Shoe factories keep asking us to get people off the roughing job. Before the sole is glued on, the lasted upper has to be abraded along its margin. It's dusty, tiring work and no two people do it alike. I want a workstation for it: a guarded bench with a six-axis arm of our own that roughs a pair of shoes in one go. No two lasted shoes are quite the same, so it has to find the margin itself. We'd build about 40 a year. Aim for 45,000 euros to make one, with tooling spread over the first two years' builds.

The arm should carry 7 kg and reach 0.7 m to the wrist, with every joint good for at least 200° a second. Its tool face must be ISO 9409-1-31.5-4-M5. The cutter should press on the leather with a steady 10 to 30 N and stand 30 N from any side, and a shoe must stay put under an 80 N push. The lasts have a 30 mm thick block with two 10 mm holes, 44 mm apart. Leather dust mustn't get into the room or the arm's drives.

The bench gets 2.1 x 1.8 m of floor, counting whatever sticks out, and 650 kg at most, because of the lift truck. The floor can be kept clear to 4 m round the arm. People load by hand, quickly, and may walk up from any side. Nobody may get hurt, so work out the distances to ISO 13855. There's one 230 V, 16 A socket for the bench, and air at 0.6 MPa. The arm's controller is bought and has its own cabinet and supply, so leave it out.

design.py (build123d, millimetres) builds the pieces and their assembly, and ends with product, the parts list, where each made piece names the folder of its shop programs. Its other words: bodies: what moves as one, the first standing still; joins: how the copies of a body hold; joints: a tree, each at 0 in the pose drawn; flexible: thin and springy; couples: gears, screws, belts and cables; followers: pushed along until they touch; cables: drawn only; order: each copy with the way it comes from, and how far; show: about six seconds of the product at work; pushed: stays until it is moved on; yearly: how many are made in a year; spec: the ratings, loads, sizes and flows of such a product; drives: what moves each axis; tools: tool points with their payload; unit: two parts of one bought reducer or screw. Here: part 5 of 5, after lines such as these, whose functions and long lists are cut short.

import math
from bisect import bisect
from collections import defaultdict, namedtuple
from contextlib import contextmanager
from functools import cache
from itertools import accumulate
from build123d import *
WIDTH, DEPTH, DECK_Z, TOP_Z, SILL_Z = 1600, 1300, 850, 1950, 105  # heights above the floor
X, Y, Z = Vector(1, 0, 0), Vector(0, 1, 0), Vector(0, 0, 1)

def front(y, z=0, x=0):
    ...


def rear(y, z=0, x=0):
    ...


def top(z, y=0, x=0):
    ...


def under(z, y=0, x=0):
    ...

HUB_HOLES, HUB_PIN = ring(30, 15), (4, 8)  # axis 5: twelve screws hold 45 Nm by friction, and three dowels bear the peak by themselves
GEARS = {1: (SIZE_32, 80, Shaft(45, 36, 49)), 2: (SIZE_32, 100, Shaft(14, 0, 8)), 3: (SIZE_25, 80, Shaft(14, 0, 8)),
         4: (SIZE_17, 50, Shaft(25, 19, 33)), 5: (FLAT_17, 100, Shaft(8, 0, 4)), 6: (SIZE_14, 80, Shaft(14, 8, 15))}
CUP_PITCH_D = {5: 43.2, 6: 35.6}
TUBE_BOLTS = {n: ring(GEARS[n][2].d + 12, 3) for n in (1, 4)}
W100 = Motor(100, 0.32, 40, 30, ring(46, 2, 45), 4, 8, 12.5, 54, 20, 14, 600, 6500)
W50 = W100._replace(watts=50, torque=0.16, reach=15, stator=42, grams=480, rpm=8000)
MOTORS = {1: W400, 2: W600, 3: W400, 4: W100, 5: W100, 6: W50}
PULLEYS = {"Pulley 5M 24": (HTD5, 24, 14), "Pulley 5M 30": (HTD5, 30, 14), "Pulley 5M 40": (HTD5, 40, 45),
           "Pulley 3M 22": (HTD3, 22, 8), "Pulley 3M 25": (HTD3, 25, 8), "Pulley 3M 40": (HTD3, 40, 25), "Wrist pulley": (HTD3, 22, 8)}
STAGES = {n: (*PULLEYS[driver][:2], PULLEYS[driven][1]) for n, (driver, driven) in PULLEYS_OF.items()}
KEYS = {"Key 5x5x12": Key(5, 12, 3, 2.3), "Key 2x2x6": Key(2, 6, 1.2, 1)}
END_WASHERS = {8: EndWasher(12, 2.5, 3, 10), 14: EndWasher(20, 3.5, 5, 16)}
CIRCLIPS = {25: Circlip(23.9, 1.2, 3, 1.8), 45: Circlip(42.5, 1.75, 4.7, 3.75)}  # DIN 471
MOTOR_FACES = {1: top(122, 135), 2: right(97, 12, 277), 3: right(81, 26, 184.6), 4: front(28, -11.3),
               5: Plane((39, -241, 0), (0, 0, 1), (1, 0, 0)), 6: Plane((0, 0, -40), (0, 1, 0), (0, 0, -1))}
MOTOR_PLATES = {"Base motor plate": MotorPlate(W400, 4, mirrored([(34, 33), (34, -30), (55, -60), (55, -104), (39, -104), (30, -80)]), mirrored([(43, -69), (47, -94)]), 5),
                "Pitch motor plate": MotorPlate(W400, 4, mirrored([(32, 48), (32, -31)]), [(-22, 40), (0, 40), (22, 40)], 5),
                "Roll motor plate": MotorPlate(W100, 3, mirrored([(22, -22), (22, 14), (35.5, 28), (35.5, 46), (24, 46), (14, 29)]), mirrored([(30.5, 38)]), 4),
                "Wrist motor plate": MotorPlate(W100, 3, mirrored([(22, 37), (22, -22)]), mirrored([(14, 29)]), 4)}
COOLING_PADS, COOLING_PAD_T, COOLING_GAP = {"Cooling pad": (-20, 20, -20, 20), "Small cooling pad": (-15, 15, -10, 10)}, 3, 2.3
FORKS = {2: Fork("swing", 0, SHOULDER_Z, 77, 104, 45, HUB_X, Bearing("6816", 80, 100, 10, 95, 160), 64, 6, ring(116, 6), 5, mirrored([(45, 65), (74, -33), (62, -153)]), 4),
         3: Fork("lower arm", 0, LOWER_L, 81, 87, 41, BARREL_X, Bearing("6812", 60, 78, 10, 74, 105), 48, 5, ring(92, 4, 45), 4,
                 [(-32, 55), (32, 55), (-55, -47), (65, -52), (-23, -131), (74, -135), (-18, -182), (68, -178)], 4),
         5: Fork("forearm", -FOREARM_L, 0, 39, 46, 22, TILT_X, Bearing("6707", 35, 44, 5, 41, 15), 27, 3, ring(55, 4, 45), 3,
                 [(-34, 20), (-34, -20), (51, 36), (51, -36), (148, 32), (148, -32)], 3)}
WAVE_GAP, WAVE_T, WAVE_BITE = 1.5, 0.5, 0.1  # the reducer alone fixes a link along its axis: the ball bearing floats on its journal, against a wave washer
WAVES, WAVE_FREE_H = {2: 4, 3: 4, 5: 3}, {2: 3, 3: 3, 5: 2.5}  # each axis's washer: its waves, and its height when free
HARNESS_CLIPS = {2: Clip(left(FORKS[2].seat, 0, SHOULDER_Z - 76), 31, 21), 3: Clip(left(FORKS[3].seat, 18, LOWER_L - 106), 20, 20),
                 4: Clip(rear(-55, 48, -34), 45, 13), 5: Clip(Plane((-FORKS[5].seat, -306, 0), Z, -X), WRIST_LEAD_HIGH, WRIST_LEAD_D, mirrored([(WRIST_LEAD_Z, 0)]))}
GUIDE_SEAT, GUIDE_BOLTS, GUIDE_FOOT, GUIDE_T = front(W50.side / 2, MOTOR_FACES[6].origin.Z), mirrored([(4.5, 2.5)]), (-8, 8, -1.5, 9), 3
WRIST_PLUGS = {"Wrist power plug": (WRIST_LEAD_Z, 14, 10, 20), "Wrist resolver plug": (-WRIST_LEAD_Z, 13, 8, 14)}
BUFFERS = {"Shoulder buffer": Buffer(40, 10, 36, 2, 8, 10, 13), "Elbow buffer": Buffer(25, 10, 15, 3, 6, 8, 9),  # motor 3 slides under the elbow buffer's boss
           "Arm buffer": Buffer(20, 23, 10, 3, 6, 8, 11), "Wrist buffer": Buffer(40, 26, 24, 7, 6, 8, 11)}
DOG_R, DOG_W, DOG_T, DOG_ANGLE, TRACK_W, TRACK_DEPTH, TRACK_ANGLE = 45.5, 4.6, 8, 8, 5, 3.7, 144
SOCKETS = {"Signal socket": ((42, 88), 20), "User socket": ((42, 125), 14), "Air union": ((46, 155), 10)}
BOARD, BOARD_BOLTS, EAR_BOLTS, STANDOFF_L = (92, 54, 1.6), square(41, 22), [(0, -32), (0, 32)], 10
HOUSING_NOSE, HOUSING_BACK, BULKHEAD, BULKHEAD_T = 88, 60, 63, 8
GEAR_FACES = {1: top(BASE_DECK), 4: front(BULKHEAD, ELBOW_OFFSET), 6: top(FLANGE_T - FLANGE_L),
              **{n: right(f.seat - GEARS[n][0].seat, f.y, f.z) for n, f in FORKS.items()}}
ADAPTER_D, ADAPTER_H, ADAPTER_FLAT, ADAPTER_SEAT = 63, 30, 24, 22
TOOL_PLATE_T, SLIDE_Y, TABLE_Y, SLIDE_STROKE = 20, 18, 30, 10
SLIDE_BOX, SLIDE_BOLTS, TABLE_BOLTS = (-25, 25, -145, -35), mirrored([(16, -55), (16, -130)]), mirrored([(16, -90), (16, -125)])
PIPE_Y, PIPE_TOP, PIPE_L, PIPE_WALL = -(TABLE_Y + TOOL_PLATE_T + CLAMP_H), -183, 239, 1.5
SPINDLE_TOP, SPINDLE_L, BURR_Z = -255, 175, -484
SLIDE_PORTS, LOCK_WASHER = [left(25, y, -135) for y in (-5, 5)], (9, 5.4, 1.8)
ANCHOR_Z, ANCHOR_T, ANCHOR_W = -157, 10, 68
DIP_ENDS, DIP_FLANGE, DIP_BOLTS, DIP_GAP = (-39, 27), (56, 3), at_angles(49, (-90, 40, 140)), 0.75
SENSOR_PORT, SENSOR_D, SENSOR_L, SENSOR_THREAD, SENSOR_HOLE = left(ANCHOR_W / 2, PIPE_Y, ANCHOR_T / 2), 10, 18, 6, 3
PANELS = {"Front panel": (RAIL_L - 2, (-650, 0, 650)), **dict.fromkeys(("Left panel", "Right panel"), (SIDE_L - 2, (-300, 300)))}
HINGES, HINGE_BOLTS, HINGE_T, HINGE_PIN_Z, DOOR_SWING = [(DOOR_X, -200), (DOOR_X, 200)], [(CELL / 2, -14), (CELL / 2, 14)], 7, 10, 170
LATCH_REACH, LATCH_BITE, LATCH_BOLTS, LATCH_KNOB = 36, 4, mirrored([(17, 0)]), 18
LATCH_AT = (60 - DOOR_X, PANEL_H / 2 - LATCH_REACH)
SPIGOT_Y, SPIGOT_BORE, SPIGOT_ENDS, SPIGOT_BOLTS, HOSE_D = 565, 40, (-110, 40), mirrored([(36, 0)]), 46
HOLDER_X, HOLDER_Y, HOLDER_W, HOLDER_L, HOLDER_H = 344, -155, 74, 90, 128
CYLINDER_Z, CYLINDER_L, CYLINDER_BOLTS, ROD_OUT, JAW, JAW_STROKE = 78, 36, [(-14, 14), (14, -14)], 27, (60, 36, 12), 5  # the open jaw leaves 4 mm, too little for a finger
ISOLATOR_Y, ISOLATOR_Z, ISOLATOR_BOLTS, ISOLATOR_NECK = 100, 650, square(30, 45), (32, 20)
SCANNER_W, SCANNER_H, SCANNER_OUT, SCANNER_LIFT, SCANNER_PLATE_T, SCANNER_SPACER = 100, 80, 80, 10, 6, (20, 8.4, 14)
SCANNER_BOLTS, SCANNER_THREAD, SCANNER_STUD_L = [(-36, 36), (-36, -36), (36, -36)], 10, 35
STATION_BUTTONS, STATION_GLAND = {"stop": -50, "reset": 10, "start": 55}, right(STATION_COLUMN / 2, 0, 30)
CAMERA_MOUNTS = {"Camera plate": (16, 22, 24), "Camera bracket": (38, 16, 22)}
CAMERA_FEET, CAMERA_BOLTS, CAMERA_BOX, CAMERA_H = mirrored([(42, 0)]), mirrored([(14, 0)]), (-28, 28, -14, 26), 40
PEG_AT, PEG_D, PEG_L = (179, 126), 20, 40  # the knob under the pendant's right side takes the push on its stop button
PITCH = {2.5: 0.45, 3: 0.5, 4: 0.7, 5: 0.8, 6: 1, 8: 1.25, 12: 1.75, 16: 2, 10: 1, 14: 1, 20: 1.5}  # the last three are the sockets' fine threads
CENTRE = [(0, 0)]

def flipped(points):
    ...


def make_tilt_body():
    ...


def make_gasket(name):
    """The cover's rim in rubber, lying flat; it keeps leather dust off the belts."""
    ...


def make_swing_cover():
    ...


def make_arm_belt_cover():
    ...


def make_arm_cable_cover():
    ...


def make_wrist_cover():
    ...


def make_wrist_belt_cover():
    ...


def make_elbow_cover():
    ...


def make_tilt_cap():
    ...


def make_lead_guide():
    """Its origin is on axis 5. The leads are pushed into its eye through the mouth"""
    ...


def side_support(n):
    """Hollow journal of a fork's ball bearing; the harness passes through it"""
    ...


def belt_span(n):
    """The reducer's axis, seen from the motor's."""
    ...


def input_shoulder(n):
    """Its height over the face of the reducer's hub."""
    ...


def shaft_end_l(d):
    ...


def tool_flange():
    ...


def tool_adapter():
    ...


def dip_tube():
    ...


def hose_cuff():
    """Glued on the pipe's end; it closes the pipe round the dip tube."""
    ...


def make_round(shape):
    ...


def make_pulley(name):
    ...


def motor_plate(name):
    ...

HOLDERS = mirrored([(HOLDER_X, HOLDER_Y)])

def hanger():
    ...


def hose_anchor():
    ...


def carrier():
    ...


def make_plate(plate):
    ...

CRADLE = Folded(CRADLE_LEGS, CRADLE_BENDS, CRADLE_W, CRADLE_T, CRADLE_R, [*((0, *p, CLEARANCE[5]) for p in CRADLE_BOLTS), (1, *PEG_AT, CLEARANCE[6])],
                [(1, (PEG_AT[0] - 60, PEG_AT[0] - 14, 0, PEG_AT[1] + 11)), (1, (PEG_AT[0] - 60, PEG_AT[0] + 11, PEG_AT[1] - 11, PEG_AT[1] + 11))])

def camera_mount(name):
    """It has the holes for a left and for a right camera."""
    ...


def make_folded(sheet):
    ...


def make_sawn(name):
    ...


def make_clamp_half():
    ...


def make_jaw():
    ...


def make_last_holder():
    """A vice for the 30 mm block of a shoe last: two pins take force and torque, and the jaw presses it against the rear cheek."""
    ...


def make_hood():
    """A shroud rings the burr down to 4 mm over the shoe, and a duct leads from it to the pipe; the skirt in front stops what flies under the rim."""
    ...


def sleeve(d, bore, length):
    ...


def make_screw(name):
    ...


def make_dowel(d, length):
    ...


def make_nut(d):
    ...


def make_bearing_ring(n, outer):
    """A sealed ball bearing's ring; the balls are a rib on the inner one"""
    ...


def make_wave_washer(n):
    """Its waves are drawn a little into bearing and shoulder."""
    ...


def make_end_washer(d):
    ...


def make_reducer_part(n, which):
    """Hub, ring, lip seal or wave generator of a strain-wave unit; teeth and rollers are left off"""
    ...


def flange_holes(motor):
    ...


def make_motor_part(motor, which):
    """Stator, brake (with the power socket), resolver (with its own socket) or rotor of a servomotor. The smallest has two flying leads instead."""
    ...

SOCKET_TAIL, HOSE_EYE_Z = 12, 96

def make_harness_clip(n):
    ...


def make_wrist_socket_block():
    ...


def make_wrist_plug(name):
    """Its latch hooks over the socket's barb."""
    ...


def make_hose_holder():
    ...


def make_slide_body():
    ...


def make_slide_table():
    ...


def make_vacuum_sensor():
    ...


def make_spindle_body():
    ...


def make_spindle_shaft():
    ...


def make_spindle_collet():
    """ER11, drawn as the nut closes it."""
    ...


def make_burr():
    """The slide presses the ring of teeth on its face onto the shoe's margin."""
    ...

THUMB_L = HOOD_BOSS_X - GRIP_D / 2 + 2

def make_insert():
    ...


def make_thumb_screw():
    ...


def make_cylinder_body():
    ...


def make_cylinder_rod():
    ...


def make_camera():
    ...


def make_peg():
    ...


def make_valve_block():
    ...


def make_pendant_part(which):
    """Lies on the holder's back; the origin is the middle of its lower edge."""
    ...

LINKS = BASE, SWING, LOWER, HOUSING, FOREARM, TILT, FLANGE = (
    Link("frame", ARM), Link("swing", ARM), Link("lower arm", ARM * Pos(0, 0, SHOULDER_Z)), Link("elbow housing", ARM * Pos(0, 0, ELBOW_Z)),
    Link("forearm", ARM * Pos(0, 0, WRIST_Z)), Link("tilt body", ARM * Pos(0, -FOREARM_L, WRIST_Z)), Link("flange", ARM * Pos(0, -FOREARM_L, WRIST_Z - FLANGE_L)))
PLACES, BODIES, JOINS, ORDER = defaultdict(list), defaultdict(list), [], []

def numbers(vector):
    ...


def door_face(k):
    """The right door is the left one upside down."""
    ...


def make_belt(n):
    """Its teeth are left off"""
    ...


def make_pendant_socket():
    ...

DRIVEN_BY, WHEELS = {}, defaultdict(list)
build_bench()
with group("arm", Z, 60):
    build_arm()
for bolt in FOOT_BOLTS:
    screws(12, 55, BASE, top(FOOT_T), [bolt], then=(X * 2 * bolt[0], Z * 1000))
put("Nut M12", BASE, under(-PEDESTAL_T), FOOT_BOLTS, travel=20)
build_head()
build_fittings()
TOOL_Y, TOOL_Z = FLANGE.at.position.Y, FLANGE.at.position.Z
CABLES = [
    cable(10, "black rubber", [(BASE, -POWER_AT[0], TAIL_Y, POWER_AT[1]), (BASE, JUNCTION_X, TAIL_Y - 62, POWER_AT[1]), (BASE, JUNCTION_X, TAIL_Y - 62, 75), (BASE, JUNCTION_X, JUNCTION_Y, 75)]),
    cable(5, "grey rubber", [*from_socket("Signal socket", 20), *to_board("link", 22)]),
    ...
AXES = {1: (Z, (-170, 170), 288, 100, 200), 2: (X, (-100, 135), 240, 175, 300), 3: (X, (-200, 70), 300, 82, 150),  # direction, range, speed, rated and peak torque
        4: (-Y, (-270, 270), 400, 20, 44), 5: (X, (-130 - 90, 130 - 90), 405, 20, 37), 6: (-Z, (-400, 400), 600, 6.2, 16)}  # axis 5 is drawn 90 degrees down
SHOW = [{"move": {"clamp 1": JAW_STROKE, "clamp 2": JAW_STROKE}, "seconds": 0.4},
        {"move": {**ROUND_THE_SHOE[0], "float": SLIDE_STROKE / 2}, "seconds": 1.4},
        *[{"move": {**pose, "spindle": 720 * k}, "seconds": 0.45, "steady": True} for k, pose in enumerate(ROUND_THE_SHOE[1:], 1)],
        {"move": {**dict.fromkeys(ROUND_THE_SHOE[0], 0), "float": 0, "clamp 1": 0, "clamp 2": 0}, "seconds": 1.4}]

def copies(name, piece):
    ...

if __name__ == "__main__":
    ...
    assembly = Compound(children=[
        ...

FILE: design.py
        *copies("Tilt body", make_tilt_body()),  # Tilt body
        *copies("Reducer 5 ring", make_reducer_part(5, "ring")),  # Reducer 5 ring
        *copies("Reducer 5 seal", make_reducer_part(5, "seal")),  # Reducer 5 seal
        *copies("Reducer 5 hub", make_reducer_part(5, "hub")),  # Reducer 5 hub
        *copies("Reducer 5 wave generator", make_reducer_part(5, "wave generator")),  # Reducer 5 wave generator
        *copies("Wrist pulley", make_pulley("Wrist pulley")),  # Wrist pulley
        *copies("End washer 8", make_end_washer(8)),  # End washer 8
        *copies("Dowel 4x8", make_dowel(*HUB_PIN)),  # Dowel 4x8
        *copies("Pulley 3M 22", make_pulley("Pulley 3M 22")),  # Pulley 3M 22
        *copies("Bearing 6707 outer ring", make_bearing_ring(5, True)),  # Bearing 6707 outer ring
        *copies("Bearing 6707 inner ring", make_bearing_ring(5, False)),  # Bearing 6707 inner ring
        *copies("Side support 5", make_round(side_support(5))),  # Side support 5
        *copies("Wave washer 5", make_wave_washer(5)),  # Wave washer 5
        *copies("Harness clip 5", make_harness_clip(5)),  # Harness clip 5
        *copies("Motor 100 W stator", make_motor_part(W100, "stator")),  # Motor 100 W stator
        *copies("Motor 100 W brake", make_motor_part(W100, "brake")),  # Motor 100 W brake
        *copies("Motor 100 W resolver", make_motor_part(W100, "resolver")),  # Motor 100 W resolver
        *copies("Motor 100 W rotor", make_motor_part(W100, "rotor")),  # Motor 100 W rotor
        *copies("Wrist motor plate", make_plate(motor_plate("Wrist motor plate"))),  # Wrist motor plate
        *copies("Pulley 3M 25", make_pulley("Pulley 3M 25")),  # Pulley 3M 25
        *copies("Belt 5", make_belt(5)),  # Belt 5
        *copies("Motor 50 W stator", make_motor_part(W50, "stator")),  # Motor 50 W stator
        *copies("Motor 50 W brake", make_motor_part(W50, "brake")),  # Motor 50 W brake
        *copies("Motor 50 W resolver", make_motor_part(W50, "resolver")),  # Motor 50 W resolver
        *copies("Motor 50 W rotor", make_motor_part(W50, "rotor")),  # Motor 50 W rotor
        *copies("Lead guide", make_lead_guide()),  # Lead guide
        *copies("Wrist socket block", make_wrist_socket_block()),  # Wrist socket block
        *copies("Wrist power plug", make_wrist_plug("Wrist power plug")),  # Wrist power plug
        *copies("Wrist resolver plug", make_wrist_plug("Wrist resolver plug")),  # Wrist resolver plug
        *copies("Reducer 6 ring", make_reducer_part(6, "ring")),  # Reducer 6 ring
        *copies("Reducer 6 seal", make_reducer_part(6, "seal")),  # Reducer 6 seal
        *copies("Reducer 6 hub", make_reducer_part(6, "hub")),  # Reducer 6 hub
        *copies("Reducer 6 wave generator", make_reducer_part(6, "wave generator")),  # Reducer 6 wave generator
        *copies("Tool flange", make_round(tool_flange())),  # Tool flange
        *copies("Tilt cap", make_tilt_cap()),  # Tilt cap
        *copies("Roll motor plate", make_plate(motor_plate("Roll motor plate"))),  # Roll motor plate
        *copies("Belt 4", make_belt(4)),  # Belt 4
        *copies("Harness clip 4", make_harness_clip(4)),  # Harness clip 4
        *copies("Swing gasket", make_gasket("swing")),  # Swing gasket
        *copies("Swing cover", make_swing_cover()),  # Swing cover
        *copies("Wrist gasket", make_gasket("wrist")),  # Wrist gasket
        *copies("Wrist belt cover", make_wrist_belt_cover()),  # Wrist belt cover
        *copies("Wrist cover", make_wrist_cover()),  # Wrist cover
        *copies("Arm gasket", make_gasket("arm")),  # Arm gasket
        *copies("Arm belt cover", make_arm_belt_cover()),  # Arm belt cover
        *copies("Arm cable cover", make_arm_cable_cover()),  # Arm cable cover
        *copies("Elbow gasket", make_gasket("elbow")),  # Elbow gasket
        *copies("Elbow cover", make_elbow_cover()),  # Elbow cover
        *copies("Hose holder", make_hose_holder()),  # Hose holder
        *copies("Nut M12", make_nut(12)),  # Nut M12
        *copies("Dowel 5x10", make_dowel(5, 10)),  # Dowel 5x10
        *copies("Tool adapter", make_round(tool_adapter())),  # Tool adapter
        *copies("Hanger", make_plate(hanger())),  # Hanger
        *copies("Air slide", make_slide_body()),  # Air slide
        *copies("Air slide table", make_slide_table()),  # Air slide table
        *copies("Hose anchor", make_plate(hose_anchor())),  # Hose anchor
        *copies("Dowel 5x24", make_dowel(5, 24)),  # Dowel 5x24
        *copies("Vacuum sensor", make_vacuum_sensor()),  # Vacuum sensor
        *copies("Carrier", make_plate(carrier())),  # Carrier
        *copies("Clamp half", make_clamp_half()),  # Clamp half
        *copies("Spindle", make_spindle_body()),  # Spindle
        *copies("Spindle shaft", make_spindle_shaft()),  # Spindle shaft
        *copies("Spindle collet", make_spindle_collet()),  # Spindle collet
        *copies("Lock washer", sleeve(*LOCK_WASHER)),  # Lock washer
        *copies("Burr", make_burr()),  # Burr
        *copies("Suction pipe", make_sawn("Suction pipe")),  # Suction pipe
        *copies("Hose cuff", make_round(hose_cuff())),  # Hose cuff
        *copies("Dip tube", make_round(dip_tube())),  # Dip tube
        *copies("Hood", make_hood()),  # Hood
        *copies("Insert", make_insert()),  # Insert
        *copies("Thumb screw", make_thumb_screw()),  # Thumb screw
        *copies("Last holder", make_last_holder()),  # Last holder
        *copies("Dowel 10x50", make_dowel(10, 50)),  # Dowel 10x50
        *copies("Clamp cylinder", make_cylinder_body()),  # Clamp cylinder
        *copies("Clamp cylinder rod", make_cylinder_rod()),  # Clamp cylinder rod
        *copies("Jaw", make_jaw()),  # Jaw
        *copies("Valve block", make_valve_block()),  # Valve block
        *copies("Camera plate", make_folded(camera_mount("Camera plate"))),  # Camera plate
        *copies("Camera bracket", make_folded(camera_mount("Camera bracket"))),  # Camera bracket
        *copies("Camera", make_camera()),  # Camera
        *copies("Pendant holder", make_folded(CRADLE)),  # Pendant holder
        *copies("Pendant peg", make_peg()),  # Pendant peg
        *copies("Pendant case", make_pendant_part("case")),  # Pendant case
        *copies("Pendant screen", make_pendant_part("screen")),  # Pendant screen
        *copies("Pendant keypad", make_pendant_part("keypad")),  # Pendant keypad
        *copies("Pendant joystick", make_pendant_part("joystick")),  # Pendant joystick
        *copies("Pendant stop button", make_pendant_part("stop button")),  # Pendant stop button
        *copies("Pendant socket", make_pendant_socket()),  # Pendant socket
        *copies("Button screw M3x10", make_screw("Button screw M3x10")),  # Button screw M3x10
        *copies("Button screw M3x6", make_screw("Button screw M3x6")),  # Button screw M3x6
        *copies("Button screw M3x8", make_screw("Button screw M3x8")),  # Button screw M3x8
        *copies("Button screw M4x10", make_screw("Button screw M4x10")),  # Button screw M4x10
        *copies("Button screw M4x8", make_screw("Button screw M4x8")),  # Button screw M4x8
        *copies("Button screw M5x12", make_screw("Button screw M5x12")),  # Button screw M5x12
        *copies("Button screw M5x16", make_screw("Button screw M5x16")),  # Button screw M5x16
        *copies("Button screw M5x8", make_screw("Button screw M5x8")),  # Button screw M5x8
        *copies("Button screw M6x30", make_screw("Button screw M6x30")),  # Button screw M6x30
        *copies("Button screw M8x20", make_screw("Button screw M8x20")),  # Button screw M8x20
        *copies("Button screw M8x30", make_screw("Button screw M8x30")),  # Button screw M8x30
        *copies("Cap screw M12x30", make_screw("Cap screw M12x30")),  # Cap screw M12x30
        *copies("Cap screw M12x55", make_screw("Cap screw M12x55")),  # Cap screw M12x55
        *copies("Cap screw M2.5x12", make_screw("Cap screw M2.5x12")),  # Cap screw M2.5x12
        *copies("Cap screw M3x10", make_screw("Cap screw M3x10")),  # Cap screw M3x10
        *copies("Cap screw M3x12", make_screw("Cap screw M3x12")),  # Cap screw M3x12
        *copies("Cap screw M3x16", make_screw("Cap screw M3x16")),  # Cap screw M3x16
        *copies("Cap screw M3x8", make_screw("Cap screw M3x8")),  # Cap screw M3x8
        *copies("Cap screw M4x12", make_screw("Cap screw M4x12")),  # Cap screw M4x12
        *copies("Cap screw M4x30", make_screw("Cap screw M4x30")),  # Cap screw M4x30
        *copies("Cap screw M5x16", make_screw("Cap screw M5x16")),  # Cap screw M5x16
        *copies("Cap screw M5x20", make_screw("Cap screw M5x20")),  # Cap screw M5x20
        *copies("Cap screw M5x30", make_screw("Cap screw M5x30")),  # Cap screw M5x30
        *copies("Cap screw M5x40", make_screw("Cap screw M5x40")),  # Cap screw M5x40
        *copies("Cap screw M5x70", make_screw("Cap screw M5x70")),  # Cap screw M5x70
        *copies("Cap screw M6x10", make_screw("Cap screw M6x10")),  # Cap screw M6x10
        *copies("Cap screw M6x16", make_screw("Cap screw M6x16")),  # Cap screw M6x16
        *copies("Cap screw M6x20", make_screw("Cap screw M6x20")),  # Cap screw M6x20
        *copies("Cap screw M6x30", make_screw("Cap screw M6x30")),  # Cap screw M6x30
        *copies("Cap screw M6x35", make_screw("Cap screw M6x35")),  # Cap screw M6x35
        *copies("Cap screw M8x12", make_screw("Cap screw M8x12")),  # Cap screw M8x12
        *copies("Cap screw M8x16", make_screw("Cap screw M8x16")),  # Cap screw M8x16
        *copies("Countersunk screw M3x10", make_screw("Countersunk screw M3x10")),  # Countersunk screw M3x10
        *copies("Countersunk screw M5x16", make_screw("Countersunk screw M5x16")),  # Countersunk screw M5x16
        *copies("Set screw M5x35", make_screw("Set screw M5x35")),  # Set screw M5x35
    ])


def made(material, finish, *names):
    return {name: {"folder": name.lower().replace(" ", "_"), "material": material, "finish": finish} for name in names}


def bought(what, finish, material, grams, threads=()):
    return {"bought": what, "finish": finish, "material": material, "grams": round(grams, 1), **({"threads": list(threads)} if threads else {})}

def threads(plane, points, d, depth, male=False):
    """Threads that run from the plane against its normal."""
    return [{"male": male, "d": d, "pitch": PITCH[d], "from": numbers(plane.from_local_coords((u, v, 0))), "to": numbers(plane.from_local_coords((u, v, -depth)))} for u, v in points]


def end_thread(shoulder, d):
    return threads(top(shoulder + shaft_end_l(d)), CENTRE, END_WASHERS[d].screw, END_WASHERS[d].screw_l)


def reducer_pieces(n):
    gear, ratio, shaft = GEARS[n]
    what = f"strain wave reducer size {gear.size}, {ratio}:1, {'keyed hollow shaft' if n in TUBE_BOLTS else 'keyed input shaft' if n in STAGES else 'motor hub'}, with crossed roller bearing"
    wave = 0.1 if gear.size > 17 else 0.06
    return {f"Reducer {n} ring": bought(what, "blackened steel", "steel", (0.626 - wave) * gear.grams, threads(top(gear.length), TUBE_BOLTS.get(n, ()), 3, 4.8)),
            f"Reducer {n} hub": bought(what, "steel", "steel", 0.37 * gear.grams, threads(under(0), [(u, -v) for u, v in gear.hub_bolts], gear.hub_screw, gear.thread + 1)),
            f"Reducer {n} seal": bought(what, "black rubber", "rubber NBR", 0.004 * gear.grams),
            f"Reducer {n} wave generator": bought(what, "steel", "steel", wave * gear.grams, () if shaft.bore else end_thread(input_shoulder(n), shaft.d))}


def motor_pieces(m):
    what, name = f"AC servomotor 200 V {m.watts} W, {m.torque} Nm, {m.rpm} rpm at most, {m.side} mm flange, with 24 V holding brake and resolver of ratio 0.5", f"Motor {m.watts} W"
    return {f"{name} stator": bought(what, "black paint", "steel", 0.55 * m.grams, threads(top(0), flange_holes(m), m.screw, 10) + threads(GUIDE_SEAT, GUIDE_BOLTS * (m == W50), 3, 6)),
            f"{name} brake": bought(what, "zinc steel", "steel", 0.2 * m.grams), f"{name} resolver": bought(what, "black plastic", "steel", 0.05 * m.grams),
            f"{name} rotor": bought(what, "steel", "steel", 0.2 * m.grams, () if m == W50 else end_thread(m.reach, m.shaft))}


def belt_piece(n):
    belt, small, large = STAGES[n]
    span = math.hypot(*belt_span(n)) / belt.pitch
    length = round(2 * span + (small + large) / 2 + ((large - small) / math.tau) ** 2 / span) * belt.pitch
    return bought(f"timing belt HTD {length}-{belt.pitch}M-{belt.width}", "black rubber", "rubber CR", length * belt.width * belt.pitch / 1300)


def hinge(name, on, moves, at, axis, **more):
    return {"name": name, "type": "hinge", "on": on, "moves": moves, "at": numbers(at.position), "axis": numbers(axis), **more}


WHITE, BLACK, GREY, PENDANT = "#e4e6e1 paint", "black paint", "#a3a2a6 paint", "teach pendant 24 V with touch screen, joystick, enabling switch and emergency stop"
SLIDE, SPINDLE = "low-friction guided air slide cylinder, double acting, bore 16, stroke 20", "spindle motor 48 V 500 W, 52 mm, 12000 rpm, ER11 collet"
CYLINDER = f"compact air cylinder, bore 25, stroke {JAW_STROKE}, spring return, non-rotating rod"
HINGE, LATCH = "screw-on door hinge 60 x 50", "quarter-turn cam latch with wing knob and detent"
STATION = "push-button station 24 V on a floor stand, with two-channel emergency stop switch, reset and start buttons and cable gland"
WRIST_CONNECTORS = "carrier with two keyed, latched plug connectors: 6 poles at 4.2 mm, 250 V 9 A, and 8 poles at 3 mm for a screened resolver lead"
STANDARD = {"Cap": "ISO4762", "Button": "ISO7380", "Countersunk": "ISO10642", "Set": "ISO4026"}

product = {
    "name": "Shoe-roughing workstation with a six-axis arm",
    "yearly": 40,
    "pieces": {
        **made("aluminium A356", WHITE, "Base", "Swing", "Lower arm", "Elbow housing", "Forearm", "Tilt body"),
        **made("PA12", WHITE, "Swing cover", "Arm belt cover", "Arm cable cover", "Elbow cover", "Wrist cover", "Wrist belt cover", "Tilt cap"),
        **made("rubber NBR", "grey rubber", "Swing gasket", "Arm gasket", "Elbow gasket", "Wrist gasket"),
        **made("steel C45", "blackened steel", "Side support 2", "Side support 3", "Side support 5"),
        **made("stainless steel 303", "stainless steel", "Tool flange"),
        **made("brass C360", "brass", "Stop dog"),
        **made("aluminium 6061-T6", "aluminium", *PULLEYS, "Jaw", "Dip tube"),
        **made("aluminium 6061-T6", "#77797c paint", "Hanger", "Carrier", "Suction pipe", "Hose anchor"),
        **made("aluminium 6061-T6", BLACK, "Tool adapter", "Hose cuff", "Clamp half", "Last holder"),
        **made("acetal (POM)", "white plastic", "Cable tube 1", "Cable tube 4"),
        **made("mild steel S235", "zinc steel", *MOTOR_PLATES, "Bottom cover", "Connector plate", "Shelf"),
        **made("FR4", "green plastic", "Measurement board"),
        **made("PA12", "#4a4a4e plastic", "Hood", "Lead guide"),
        **made("aluminium 6063-T6", "aluminium", "Post", "Long rail", "Side rail"),
        **made("mild steel S235", "#7c7e7c paint", "Bearer", "Sill", "Joist", "Leg", "Foot pad", "Bolt pad", "Deck"),
        **made("mild steel S235", BLACK, "Pedestal plate", "Pedestal column", *CAMERA_MOUNTS, "Scanner plate"),
        **made("steel DC01", GREY, *PANELS, "Service panel"),
        **made("mild steel S235", "#12161f paint", "Pendant holder"),
        **{name: {"bought": f"{STANDARD[name.split()[0]]} {name.split()[-1]}"} for name in PLACES if " screw M" in name},
        **{name: piece for n in GEARS for name, piece in reducer_pieces(n).items()},
        **{name: piece for m in MOTORS.values() for name, piece in motor_pieces(m).items()},
        **{f"Belt {n}": belt_piece(n) for n in STAGES},
        **{name: bought(f"parallel key {k.w} x {k.w} x {k.length}, DIN 6885, one end round", "steel", "steel", k.w * k.w * k.length / 130) for name, k in KEYS.items()},
        **{f"End washer {d}": bought(f"countersunk shaft-end washer {w.d} x {w.t} for M{w.screw}", "blackened steel", "steel", w.d * w.d * w.t / 190) for d, w in END_WASHERS.items()},
        **{f"Circlip {d}": {**bought(f"circlip DIN 471 {d} x {c.t}", "blackened steel", "spring steel", d * c.t * c.wide / 46), "flexible": True} for d, c in CIRCLIPS.items()},
        **{name: bought(f"thermal gap pad {2 * u} x {2 * v} x {COOLING_PAD_T}, soft ceramic-filled silicone of 5 W/mK, self-adhesive on one side", "light blue rubber", "silicone",
                        u * v * COOLING_PAD_T / 80) for name, (_, u, _, v) in COOLING_PADS.items()},
        **{f"Bearing {b.name} {which} ring": bought(f"sealed ball bearing {b.name}-2RS, {b.bore} x {b.d} x {b.width}", "steel", "steel", b.grams / 2)
           for b in (f.bearing for f in FORKS.values()) for which in ("inner", "outer")},
        **{f"Wave washer {n}": {**bought(f"wave spring washer for a {f.bearing.bore} mm shaft, {WAVE_T} thick, {WAVES[n]} waves, {WAVE_FREE_H[n]} high when free", "blackened steel", "spring steel",
                                         f.bearing.bore * f.bearing.width / 320), "flexible": True} for n, f in FORKS.items()},
        **{name: bought(f"polyurethane stop buffer {b.d} x {b.high}, with M{b.screw} steel stud", "black rubber", "rubber", b.d * b.d * b.high / 1000 + b.screw, threads(top(0), CENTRE, b.screw, b.stud, True))
           for name, b in BUFFERS.items()},
        **{f"Slot nut M{d}": bought(f"T-slot nut M{d}, slot 8", "zinc steel", "steel", 12, threads(top(-1), CENTRE, d, 9.5)) for d in (5, 8)},
        **{name: bought(f"{what}, M{d} x {PITCH[d]}", "nickel", "brass", d * d / 8, threads(top(0), CENTRE, d, SOCKET_TAIL, True)) for (name, (_, d)), what in zip(SOCKETS.items(), (
            "keyed signal socket, 8 poles, 24 V", "keyed user socket, 10 poles, 24 V", "push-in bulkhead union for 4 mm air tube"))},
        "Insert": {"bought": "INSERT M6x8"}, "Nut M6": {"bought": "ISO7040 M6"}, "Nut M12": {"bought": "ISO7040 M12"}, "Nut M16": {"bought": "ISO4035 M16"}, "Standoff": {"bought": f"STANDOFF M3x{STANDOFF_L}"},
        **{f"Dowel {size}": {"bought": f"ISO2338 {size}"} for size in ("4x8", "5x10", "5x24", "6x16", "10x50", "16x60")},
        **{f"Harness clip {n}": bought(f"cable clip, {c.eye:g} mm eye {c.high:g} mm over its M4 stud", "black plastic", "PA6", 2 + c.eye / 7, threads(top(0), CENTRE, 4, 5, True)) for n, c in HARNESS_CLIPS.items()},
        "Wrist socket block": bought(WRIST_CONNECTORS, "black plastic", "PA6", 8), **{name: bought(WRIST_CONNECTORS, "white plastic", "PA6", 3) for name in WRIST_PLUGS},
        "Power socket": bought("keyed motor and brake socket in a size 6B bulkhead housing with locking lever, 24 poles and earth, 250 V 10 A", "light grey paint", "aluminium", 150),
        "Lock washer": bought("wedge-lock washer pair M5, 5.4 x 9 x 1.8", "zinc steel", "steel", 0.6),
        "Earth lug": bought("crimp ring lug M8 for a 6 mm2 earth wire", "tin", "copper", 3),
        "Mains plug": bought("earthed mains plug 230 V 16 A with cord grip", "black plastic", "PA6", 60),
        "Air coupling": bought("quick coupling plug for 8 mm air hose", "brass", "brass", 25),
        "Panel grommet": bought("rubber grommet for a 20 mm hole in 1.5 mm sheet", "black rubber", "rubber", 2),
        "Spigot cuff": bought("antistatic screw-on hose cuff for 40 mm pipe", "#8d9094 rubber", "rubber", 40),
        "Hose clip": bought("worm-drive hose clip DIN 3017, 40 to 60 mm, 9 wide", "zinc steel", "steel", 17),
        "Stop plug": bought("keyed safety plug M12, 12 poles, 24 V, with cord grip", "yellow plastic", "PA6", 20),
        "Link plug": bought("keyed data plug M12, 8 poles, 24 V, with cord grip", "black plastic", "PA6", 20),
        "Safety scanner": bought("safety laser scanner 24 V 4 W, 275 degrees, 4 m protective field, two safe outputs, PL d", "yellow paint", "aluminium", 800,
                                 threads(under(0), [(u, -v) for u, v in SCANNER_BOLTS], 5, SCANNER_THREAD + 2)),
        "Scanner spacer": bought("spacer sleeve {} x {} x {}".format(*SCANNER_SPACER), "zinc steel", "steel", 28), "Nut M5": {"bought": "ISO4032 M5"},
        "Start station": bought(STATION, "yellow paint", "steel", 5200),
        **{f"Station {which} button": bought(STATION, f"{colour} plastic", "ABS", 20) for which, colour in zip(STATION_BUTTONS, ("red", "blue", "green"))},
        "Isolator": bought("enclosed lockable mains isolator switch 230 V 25 A, two poles, with cable gland", "red plastic", "ABS", 320, threads(under(0), ISOLATOR_BOLTS, 4, 8)),
        "Hinge frame leaf": bought(HINGE, "black paint", "aluminium", 32), "Hinge door leaf": bought(HINGE, "black paint", "aluminium", 28, threads(under(0), flipped(HINGE_BOLTS), 5, HINGE_T)),
        "Latch": bought(LATCH, "black plastic", "PA6", 20, threads(top(0), LATCH_BOLTS, 4, 8)), "Latch cam": bought(LATCH, "black plastic", "PA6", 12),
        "Pendant peg": bought(f"plastic knob {PEG_D} x {PEG_L} with M6 bush", "black plastic", "PA6", 16, threads(under(0), CENTRE, 6, 9)),
        "Stop buffer": bought("polyurethane sleeve 20 x 16 x 28", "black rubber", "rubber", 4),
        "Battery": bought("lithium back-up battery pack 3.6 V 5.2 Ah, protected, with plug", "blue plastic", "ABS", 50),
        "Harness plug block": bought("harness plug block, six keyed plugs, 250 V 10 A", "black plastic", "PA6", 70),
        "Hose holder": bought("swivel hose holder, 54 mm eye on a cranked stem, M8 stud of class 8.8 with locking collar", "dark grey paint", "steel", 110, threads(top(0), CENTRE, 8, 11, True)),
        "Vacuum sensor": bought("vacuum sensor 24 V, 0 to -20 kPa, 4 to 20 mA, M5 port with sintered filter", "stainless steel", "steel", 8, threads(top(0), CENTRE, 5, SENSOR_THREAD, True)),
        "Air slide": bought(SLIDE, "aluminium", "aluminium", 480, threads(rear(ADAPTER_FLAT), SLIDE_BOLTS, 6, 11)),
        "Air slide table": bought(SLIDE, "#aaa88c paint", "aluminium", 140, threads(front(TABLE_Y), TABLE_BOLTS, 6, 11)),
        "Spindle": bought(SPINDLE, "steel", "steel", 1015), "Spindle shaft": bought(SPINDLE, "steel", "steel", 85),
        "Spindle collet": bought(SPINDLE, "steel", "spring steel", 6),
        "Burr": bought("hardened face-cutting roughing burr 40 x 8, 6 mm shank", "steel", "tool steel", 55),
        "Thumb screw": bought(f"knurled thumb screw M6 x {THUMB_L:g}", "black plastic", "steel", 9, threads(top(0), CENTRE, 6, THUMB_L, True)),
        "Clamp cylinder": bought(CYLINDER, "aluminium", "aluminium", 140),
        "Clamp cylinder rod": bought(CYLINDER, "chrome", "steel", 45, threads(under(-ROD_OUT), CENTRE, 6, 12)),
        "Valve block": bought("block of two 3/2 solenoid valves 24 V 2 W", "white plastic", "PA6", 120),
        "Camera": bought("3D scanning camera 24 V 4 W with lens", "#c4c6c4 paint", "aluminium", 180, threads(under(0), CAMERA_BOLTS, 4, 9)),
        "Grommet": bought("rubber grommet for a 20 mm hole", "black rubber", "rubber", 3),
        "Deck spigot": bought("flanged bulkhead spigot for 40 mm hose", "zinc steel", "steel", 320),
        "Levelling foot": bought("levelling foot 80 mm, M16", "zinc steel", "steel", 450, threads(top(SILL_Z - 2), CENTRE, 16, SILL_Z - 36, True)),
        "Extractor": bought("dust extractor 230 V 1.1 kW with thermal cut-out, class H filter, outlet spigot and earthed dust drawer", "#3c5a82 paint", "steel", 18000),
        "Control box": bought("control box 230 V with 16 A fuse, RCD, earth bar, 24 V and 48 V supplies, safety controller, spindle driver, vision PC, dump valve and proportional air regulators",
                              "light grey paint", "steel", 14000),
        "Pendant socket": bought("keyed pendant socket in a rail housing", "black plastic", "PA6", 60),
        "Pendant case": bought(PENDANT, "#3d464a plastic", "ABS", 900), "Pendant screen": bought(PENDANT, "#eef0f8 plastic", "glass", 60),
        "Pendant keypad": bought(PENDANT, "#aab0c4 plastic", "ABS", 15), "Pendant joystick": bought(PENDANT, "black plastic", "ABS", 20),
        "Pendant stop button": bought(PENDANT, "red plastic", "ABS", 15)},
    "bodies": dict(BODIES),
    "joins": JOINS,
    "joints": [
        *[hinge(f"axis {n}", LINKS[n - 1].body, LINKS[n].body, LINKS[n - 1].at * GEAR_FACES[n].location, way, range=list(span)) for n, (way, span, *_) in AXES.items()],
        *[hinge(f"input {n}", LINKS[n - 1].body, f"input {n}", LINKS[n - 1].at * GEAR_FACES[n].location, AXES[n][0]) for n in GEARS],
        *[hinge(f"rotor {n}", LINKS[n - 1].body, f"rotor {n}", LINKS[n - 1].at * MOTOR_FACES[n].location, AXES[n][0]) for n in STAGES],
        hinge("stop dog", HOUSING.body, "stop dog", FOREARM.at * Pos(0, -HOUSING_NOSE), AXES[4][0], range=[DOG_ANGLE - TRACK_ANGLE, TRACK_ANGLE - DOG_ANGLE]),
        hinge("float", "flange", "head", FLANGE.at * Pos(0, -SLIDE_Y, -90), -Z, type="slide", range=[-SLIDE_STROKE, SLIDE_STROKE]),
        hinge("spindle", "head", "cutter", FLANGE.at * Pos(0, 0, SPINDLE_TOP - SPINDLE_L), Z),
        *[hinge(f"clamp {k}", "frame", f"jaw {k}", Pos(x, y - HOLDER_L / 2, DECK_Z + CYLINDER_Z), Y, type="slide", range=[0, JAW_STROKE]) for k, (x, y) in enumerate(HOLDERS, 1)],
        *[hinge(f"door {k}", "frame", f"door {k}", door_face(k).location * Pos(*HINGES[0], HINGE_PIN_Z), door_face(k).y_dir, range=[0, DOOR_SWING],
                after={f"latch {k}": 90}, holds_by=[f"Latch cam-{k}", rail]) for k, rail in ((1, "Long rail-4"), (2, "Long rail-3"))],
        *[hinge(f"latch {k}", f"door {k}", f"latch {k}", door_face(k).location * Pos(*LATCH_AT), Y, range=[0, 90], holds_by=[f"Latch-{k}", f"Latch cam-{k}"]) for k in (1, 2)]],
    "followers": [{"joint": "stop dog", "between": ["Stop dog-1", "Forearm-1"], "pushed": True}],
    "couples": [
        *[{"follows": f"input {n}", "drive": f"axis {n}", "ratio": -ratio if n in TUBE_BOLTS or n in CUP_PITCH_D else ratio + 1, "unit": True,
           "between": [f"Reducer {n} wave generator-1", f"Reducer {n} {'ring' if n in TUBE_BOLTS else 'hub'}-1"]} for n, (_, ratio, _) in GEARS.items()],
        *[{"follows": f"rotor {n}", "drive": f"input {n}", "between": WHEELS[n][::-1], "belt": f"Belt {n}-1"} for n in STAGES]],
    "drives": [
        *[{"joint": f"axis {n}", "by": DRIVEN_BY[n], "rated": rated, "peak": peak, "speed": speed, "brake": True} for n, (_, _, speed, rated, peak) in AXES.items()],
        {"joint": "float", "by": ["Air slide-1", "Air slide table-1"], "rated": 100, "peak": 120, "speed": 200},
        {"joint": "spindle", "by": ["Spindle-1", "Spindle shaft-1"], "rated": 0.4, "peak": 0.8, "speed": 72000},
        *[{"joint": f"clamp {k}", "by": [f"Clamp cylinder-{k}", f"Clamp cylinder rod-{k}"], "rated": 250, "peak": 290, "speed": 100} for k in (1, 2)]],
    "tools": [{"on": "Tool flange-1", "at": numbers(FLANGE.at.position), "payload_kg": 7}],  # the arm's rating, of which the head takes 4.8 kg
    # Rails. The arm's controller has a cabinet of its own and is left out; its cables come over the open rear rail to the base's sockets.
    #   Motor phases, 200 V from its six drivers, power socket and plug block: rated 2.8 A (motors 1, 3), 4.2 A (2), 1.1 A (4, 5), 0.6 A (6); the drivers stop at twice that, the reducers' peak.
    #   Brakes, 24 V 2 A from its brake output, same way: the socket has 18 phases and three brake pairs.
    #   Each motor's orange lead has phases and earth (4 x 0.75 mm2 in 5 mm, 4 x 0.25 in 4 mm) and the brake pair.
    #   Resolvers, 4 V at 10 kHz from the measurement board: each has its own green lead of three screened pairs, 0.08 mm2. Those of motor 6 pass the two wrist plugs.
    #   Measurement board, 24 V 0.3 A and RS-485 by the signal socket; a 3.6 V battery keeps only its turn counters alive.
    #   Control box, 230 V 16 A by the black cord through the isolator, and air at 0.6 MPa by the blue hose. Earth wires lead from it to load frame, deck and guard.
    #   From the box: 230 V 5 A to the extractor; 48 V 11 A to the spindle, along the hose; 24 V 1.5 A to cameras, scanners, vacuum sensor, start station and valve block.
    #   Two regulated air lines along the hose work the slide: 31 N float on it, and 0.12 to 0.01 MPa of lift leave 10 to 30 N at the burr.
    #   The vacuum lifts the pipe by the dip tube's 1257 mm2, 12.6 N at 0.1 bar. The vacuum sensor (thin lead along the hose) steers the upper line's regulator,
    #   which adds 6.25 times the measured vacuum on the piston's 201 mm2, and so cancels that pull however full the filter or close the shoe.
    #   The pendant's stop button and enabling switch (red cable, grey lead), both scanners and the start station's stop button (yellow leads) reach the safety controller
    #   in two channels each. It brakes the spindle and opens both stop chains of the arm's controller, by the yellow lead with the stop plug: that cuts the drivers and drops the brakes.
    #   Either stop button also vents the air. Every trip latches: only the station's reset button, with the fields clear, and then its start button begin a cycle.
    #   Inside the fields the arm moves only in the controller's keyed teach mode, at 250 mm/s, with the enabling switch held and the spindle off.
    #   The grey and green leads with link plugs take the pendant's data and the scanned path to the arm's controller.
    "cables": CABLES,
    "order": ORDER,
    "show": SHOW,
    "spec": {"grams": 52000 + 4000 + 444000,
             "mates": [["Tool flange-1", "PCD 31.5"]],
             # The pipe runs 0.1 bar under the room's pressure
             "flows": [{"of": "air", "bar": 0.1, "in": [0, TOOL_Y + PIPE_Y, TOOL_Z + PIPE_TOP - PIPE_L + 5], "out": [0, TOOL_Y + PIPE_Y, TOOL_Z + ANCHOR_Z + DIP_ENDS[0] - 5], "bore": SPIGOT_BORE}],
             "loads": [*({"on": "Burr-1", "newtons": 30, "way": numbers(way)} for way in (X, Y, Z)), {"on": "Last holder-1", "newtons": 80, "way": [0, 1, 0]}]},
}
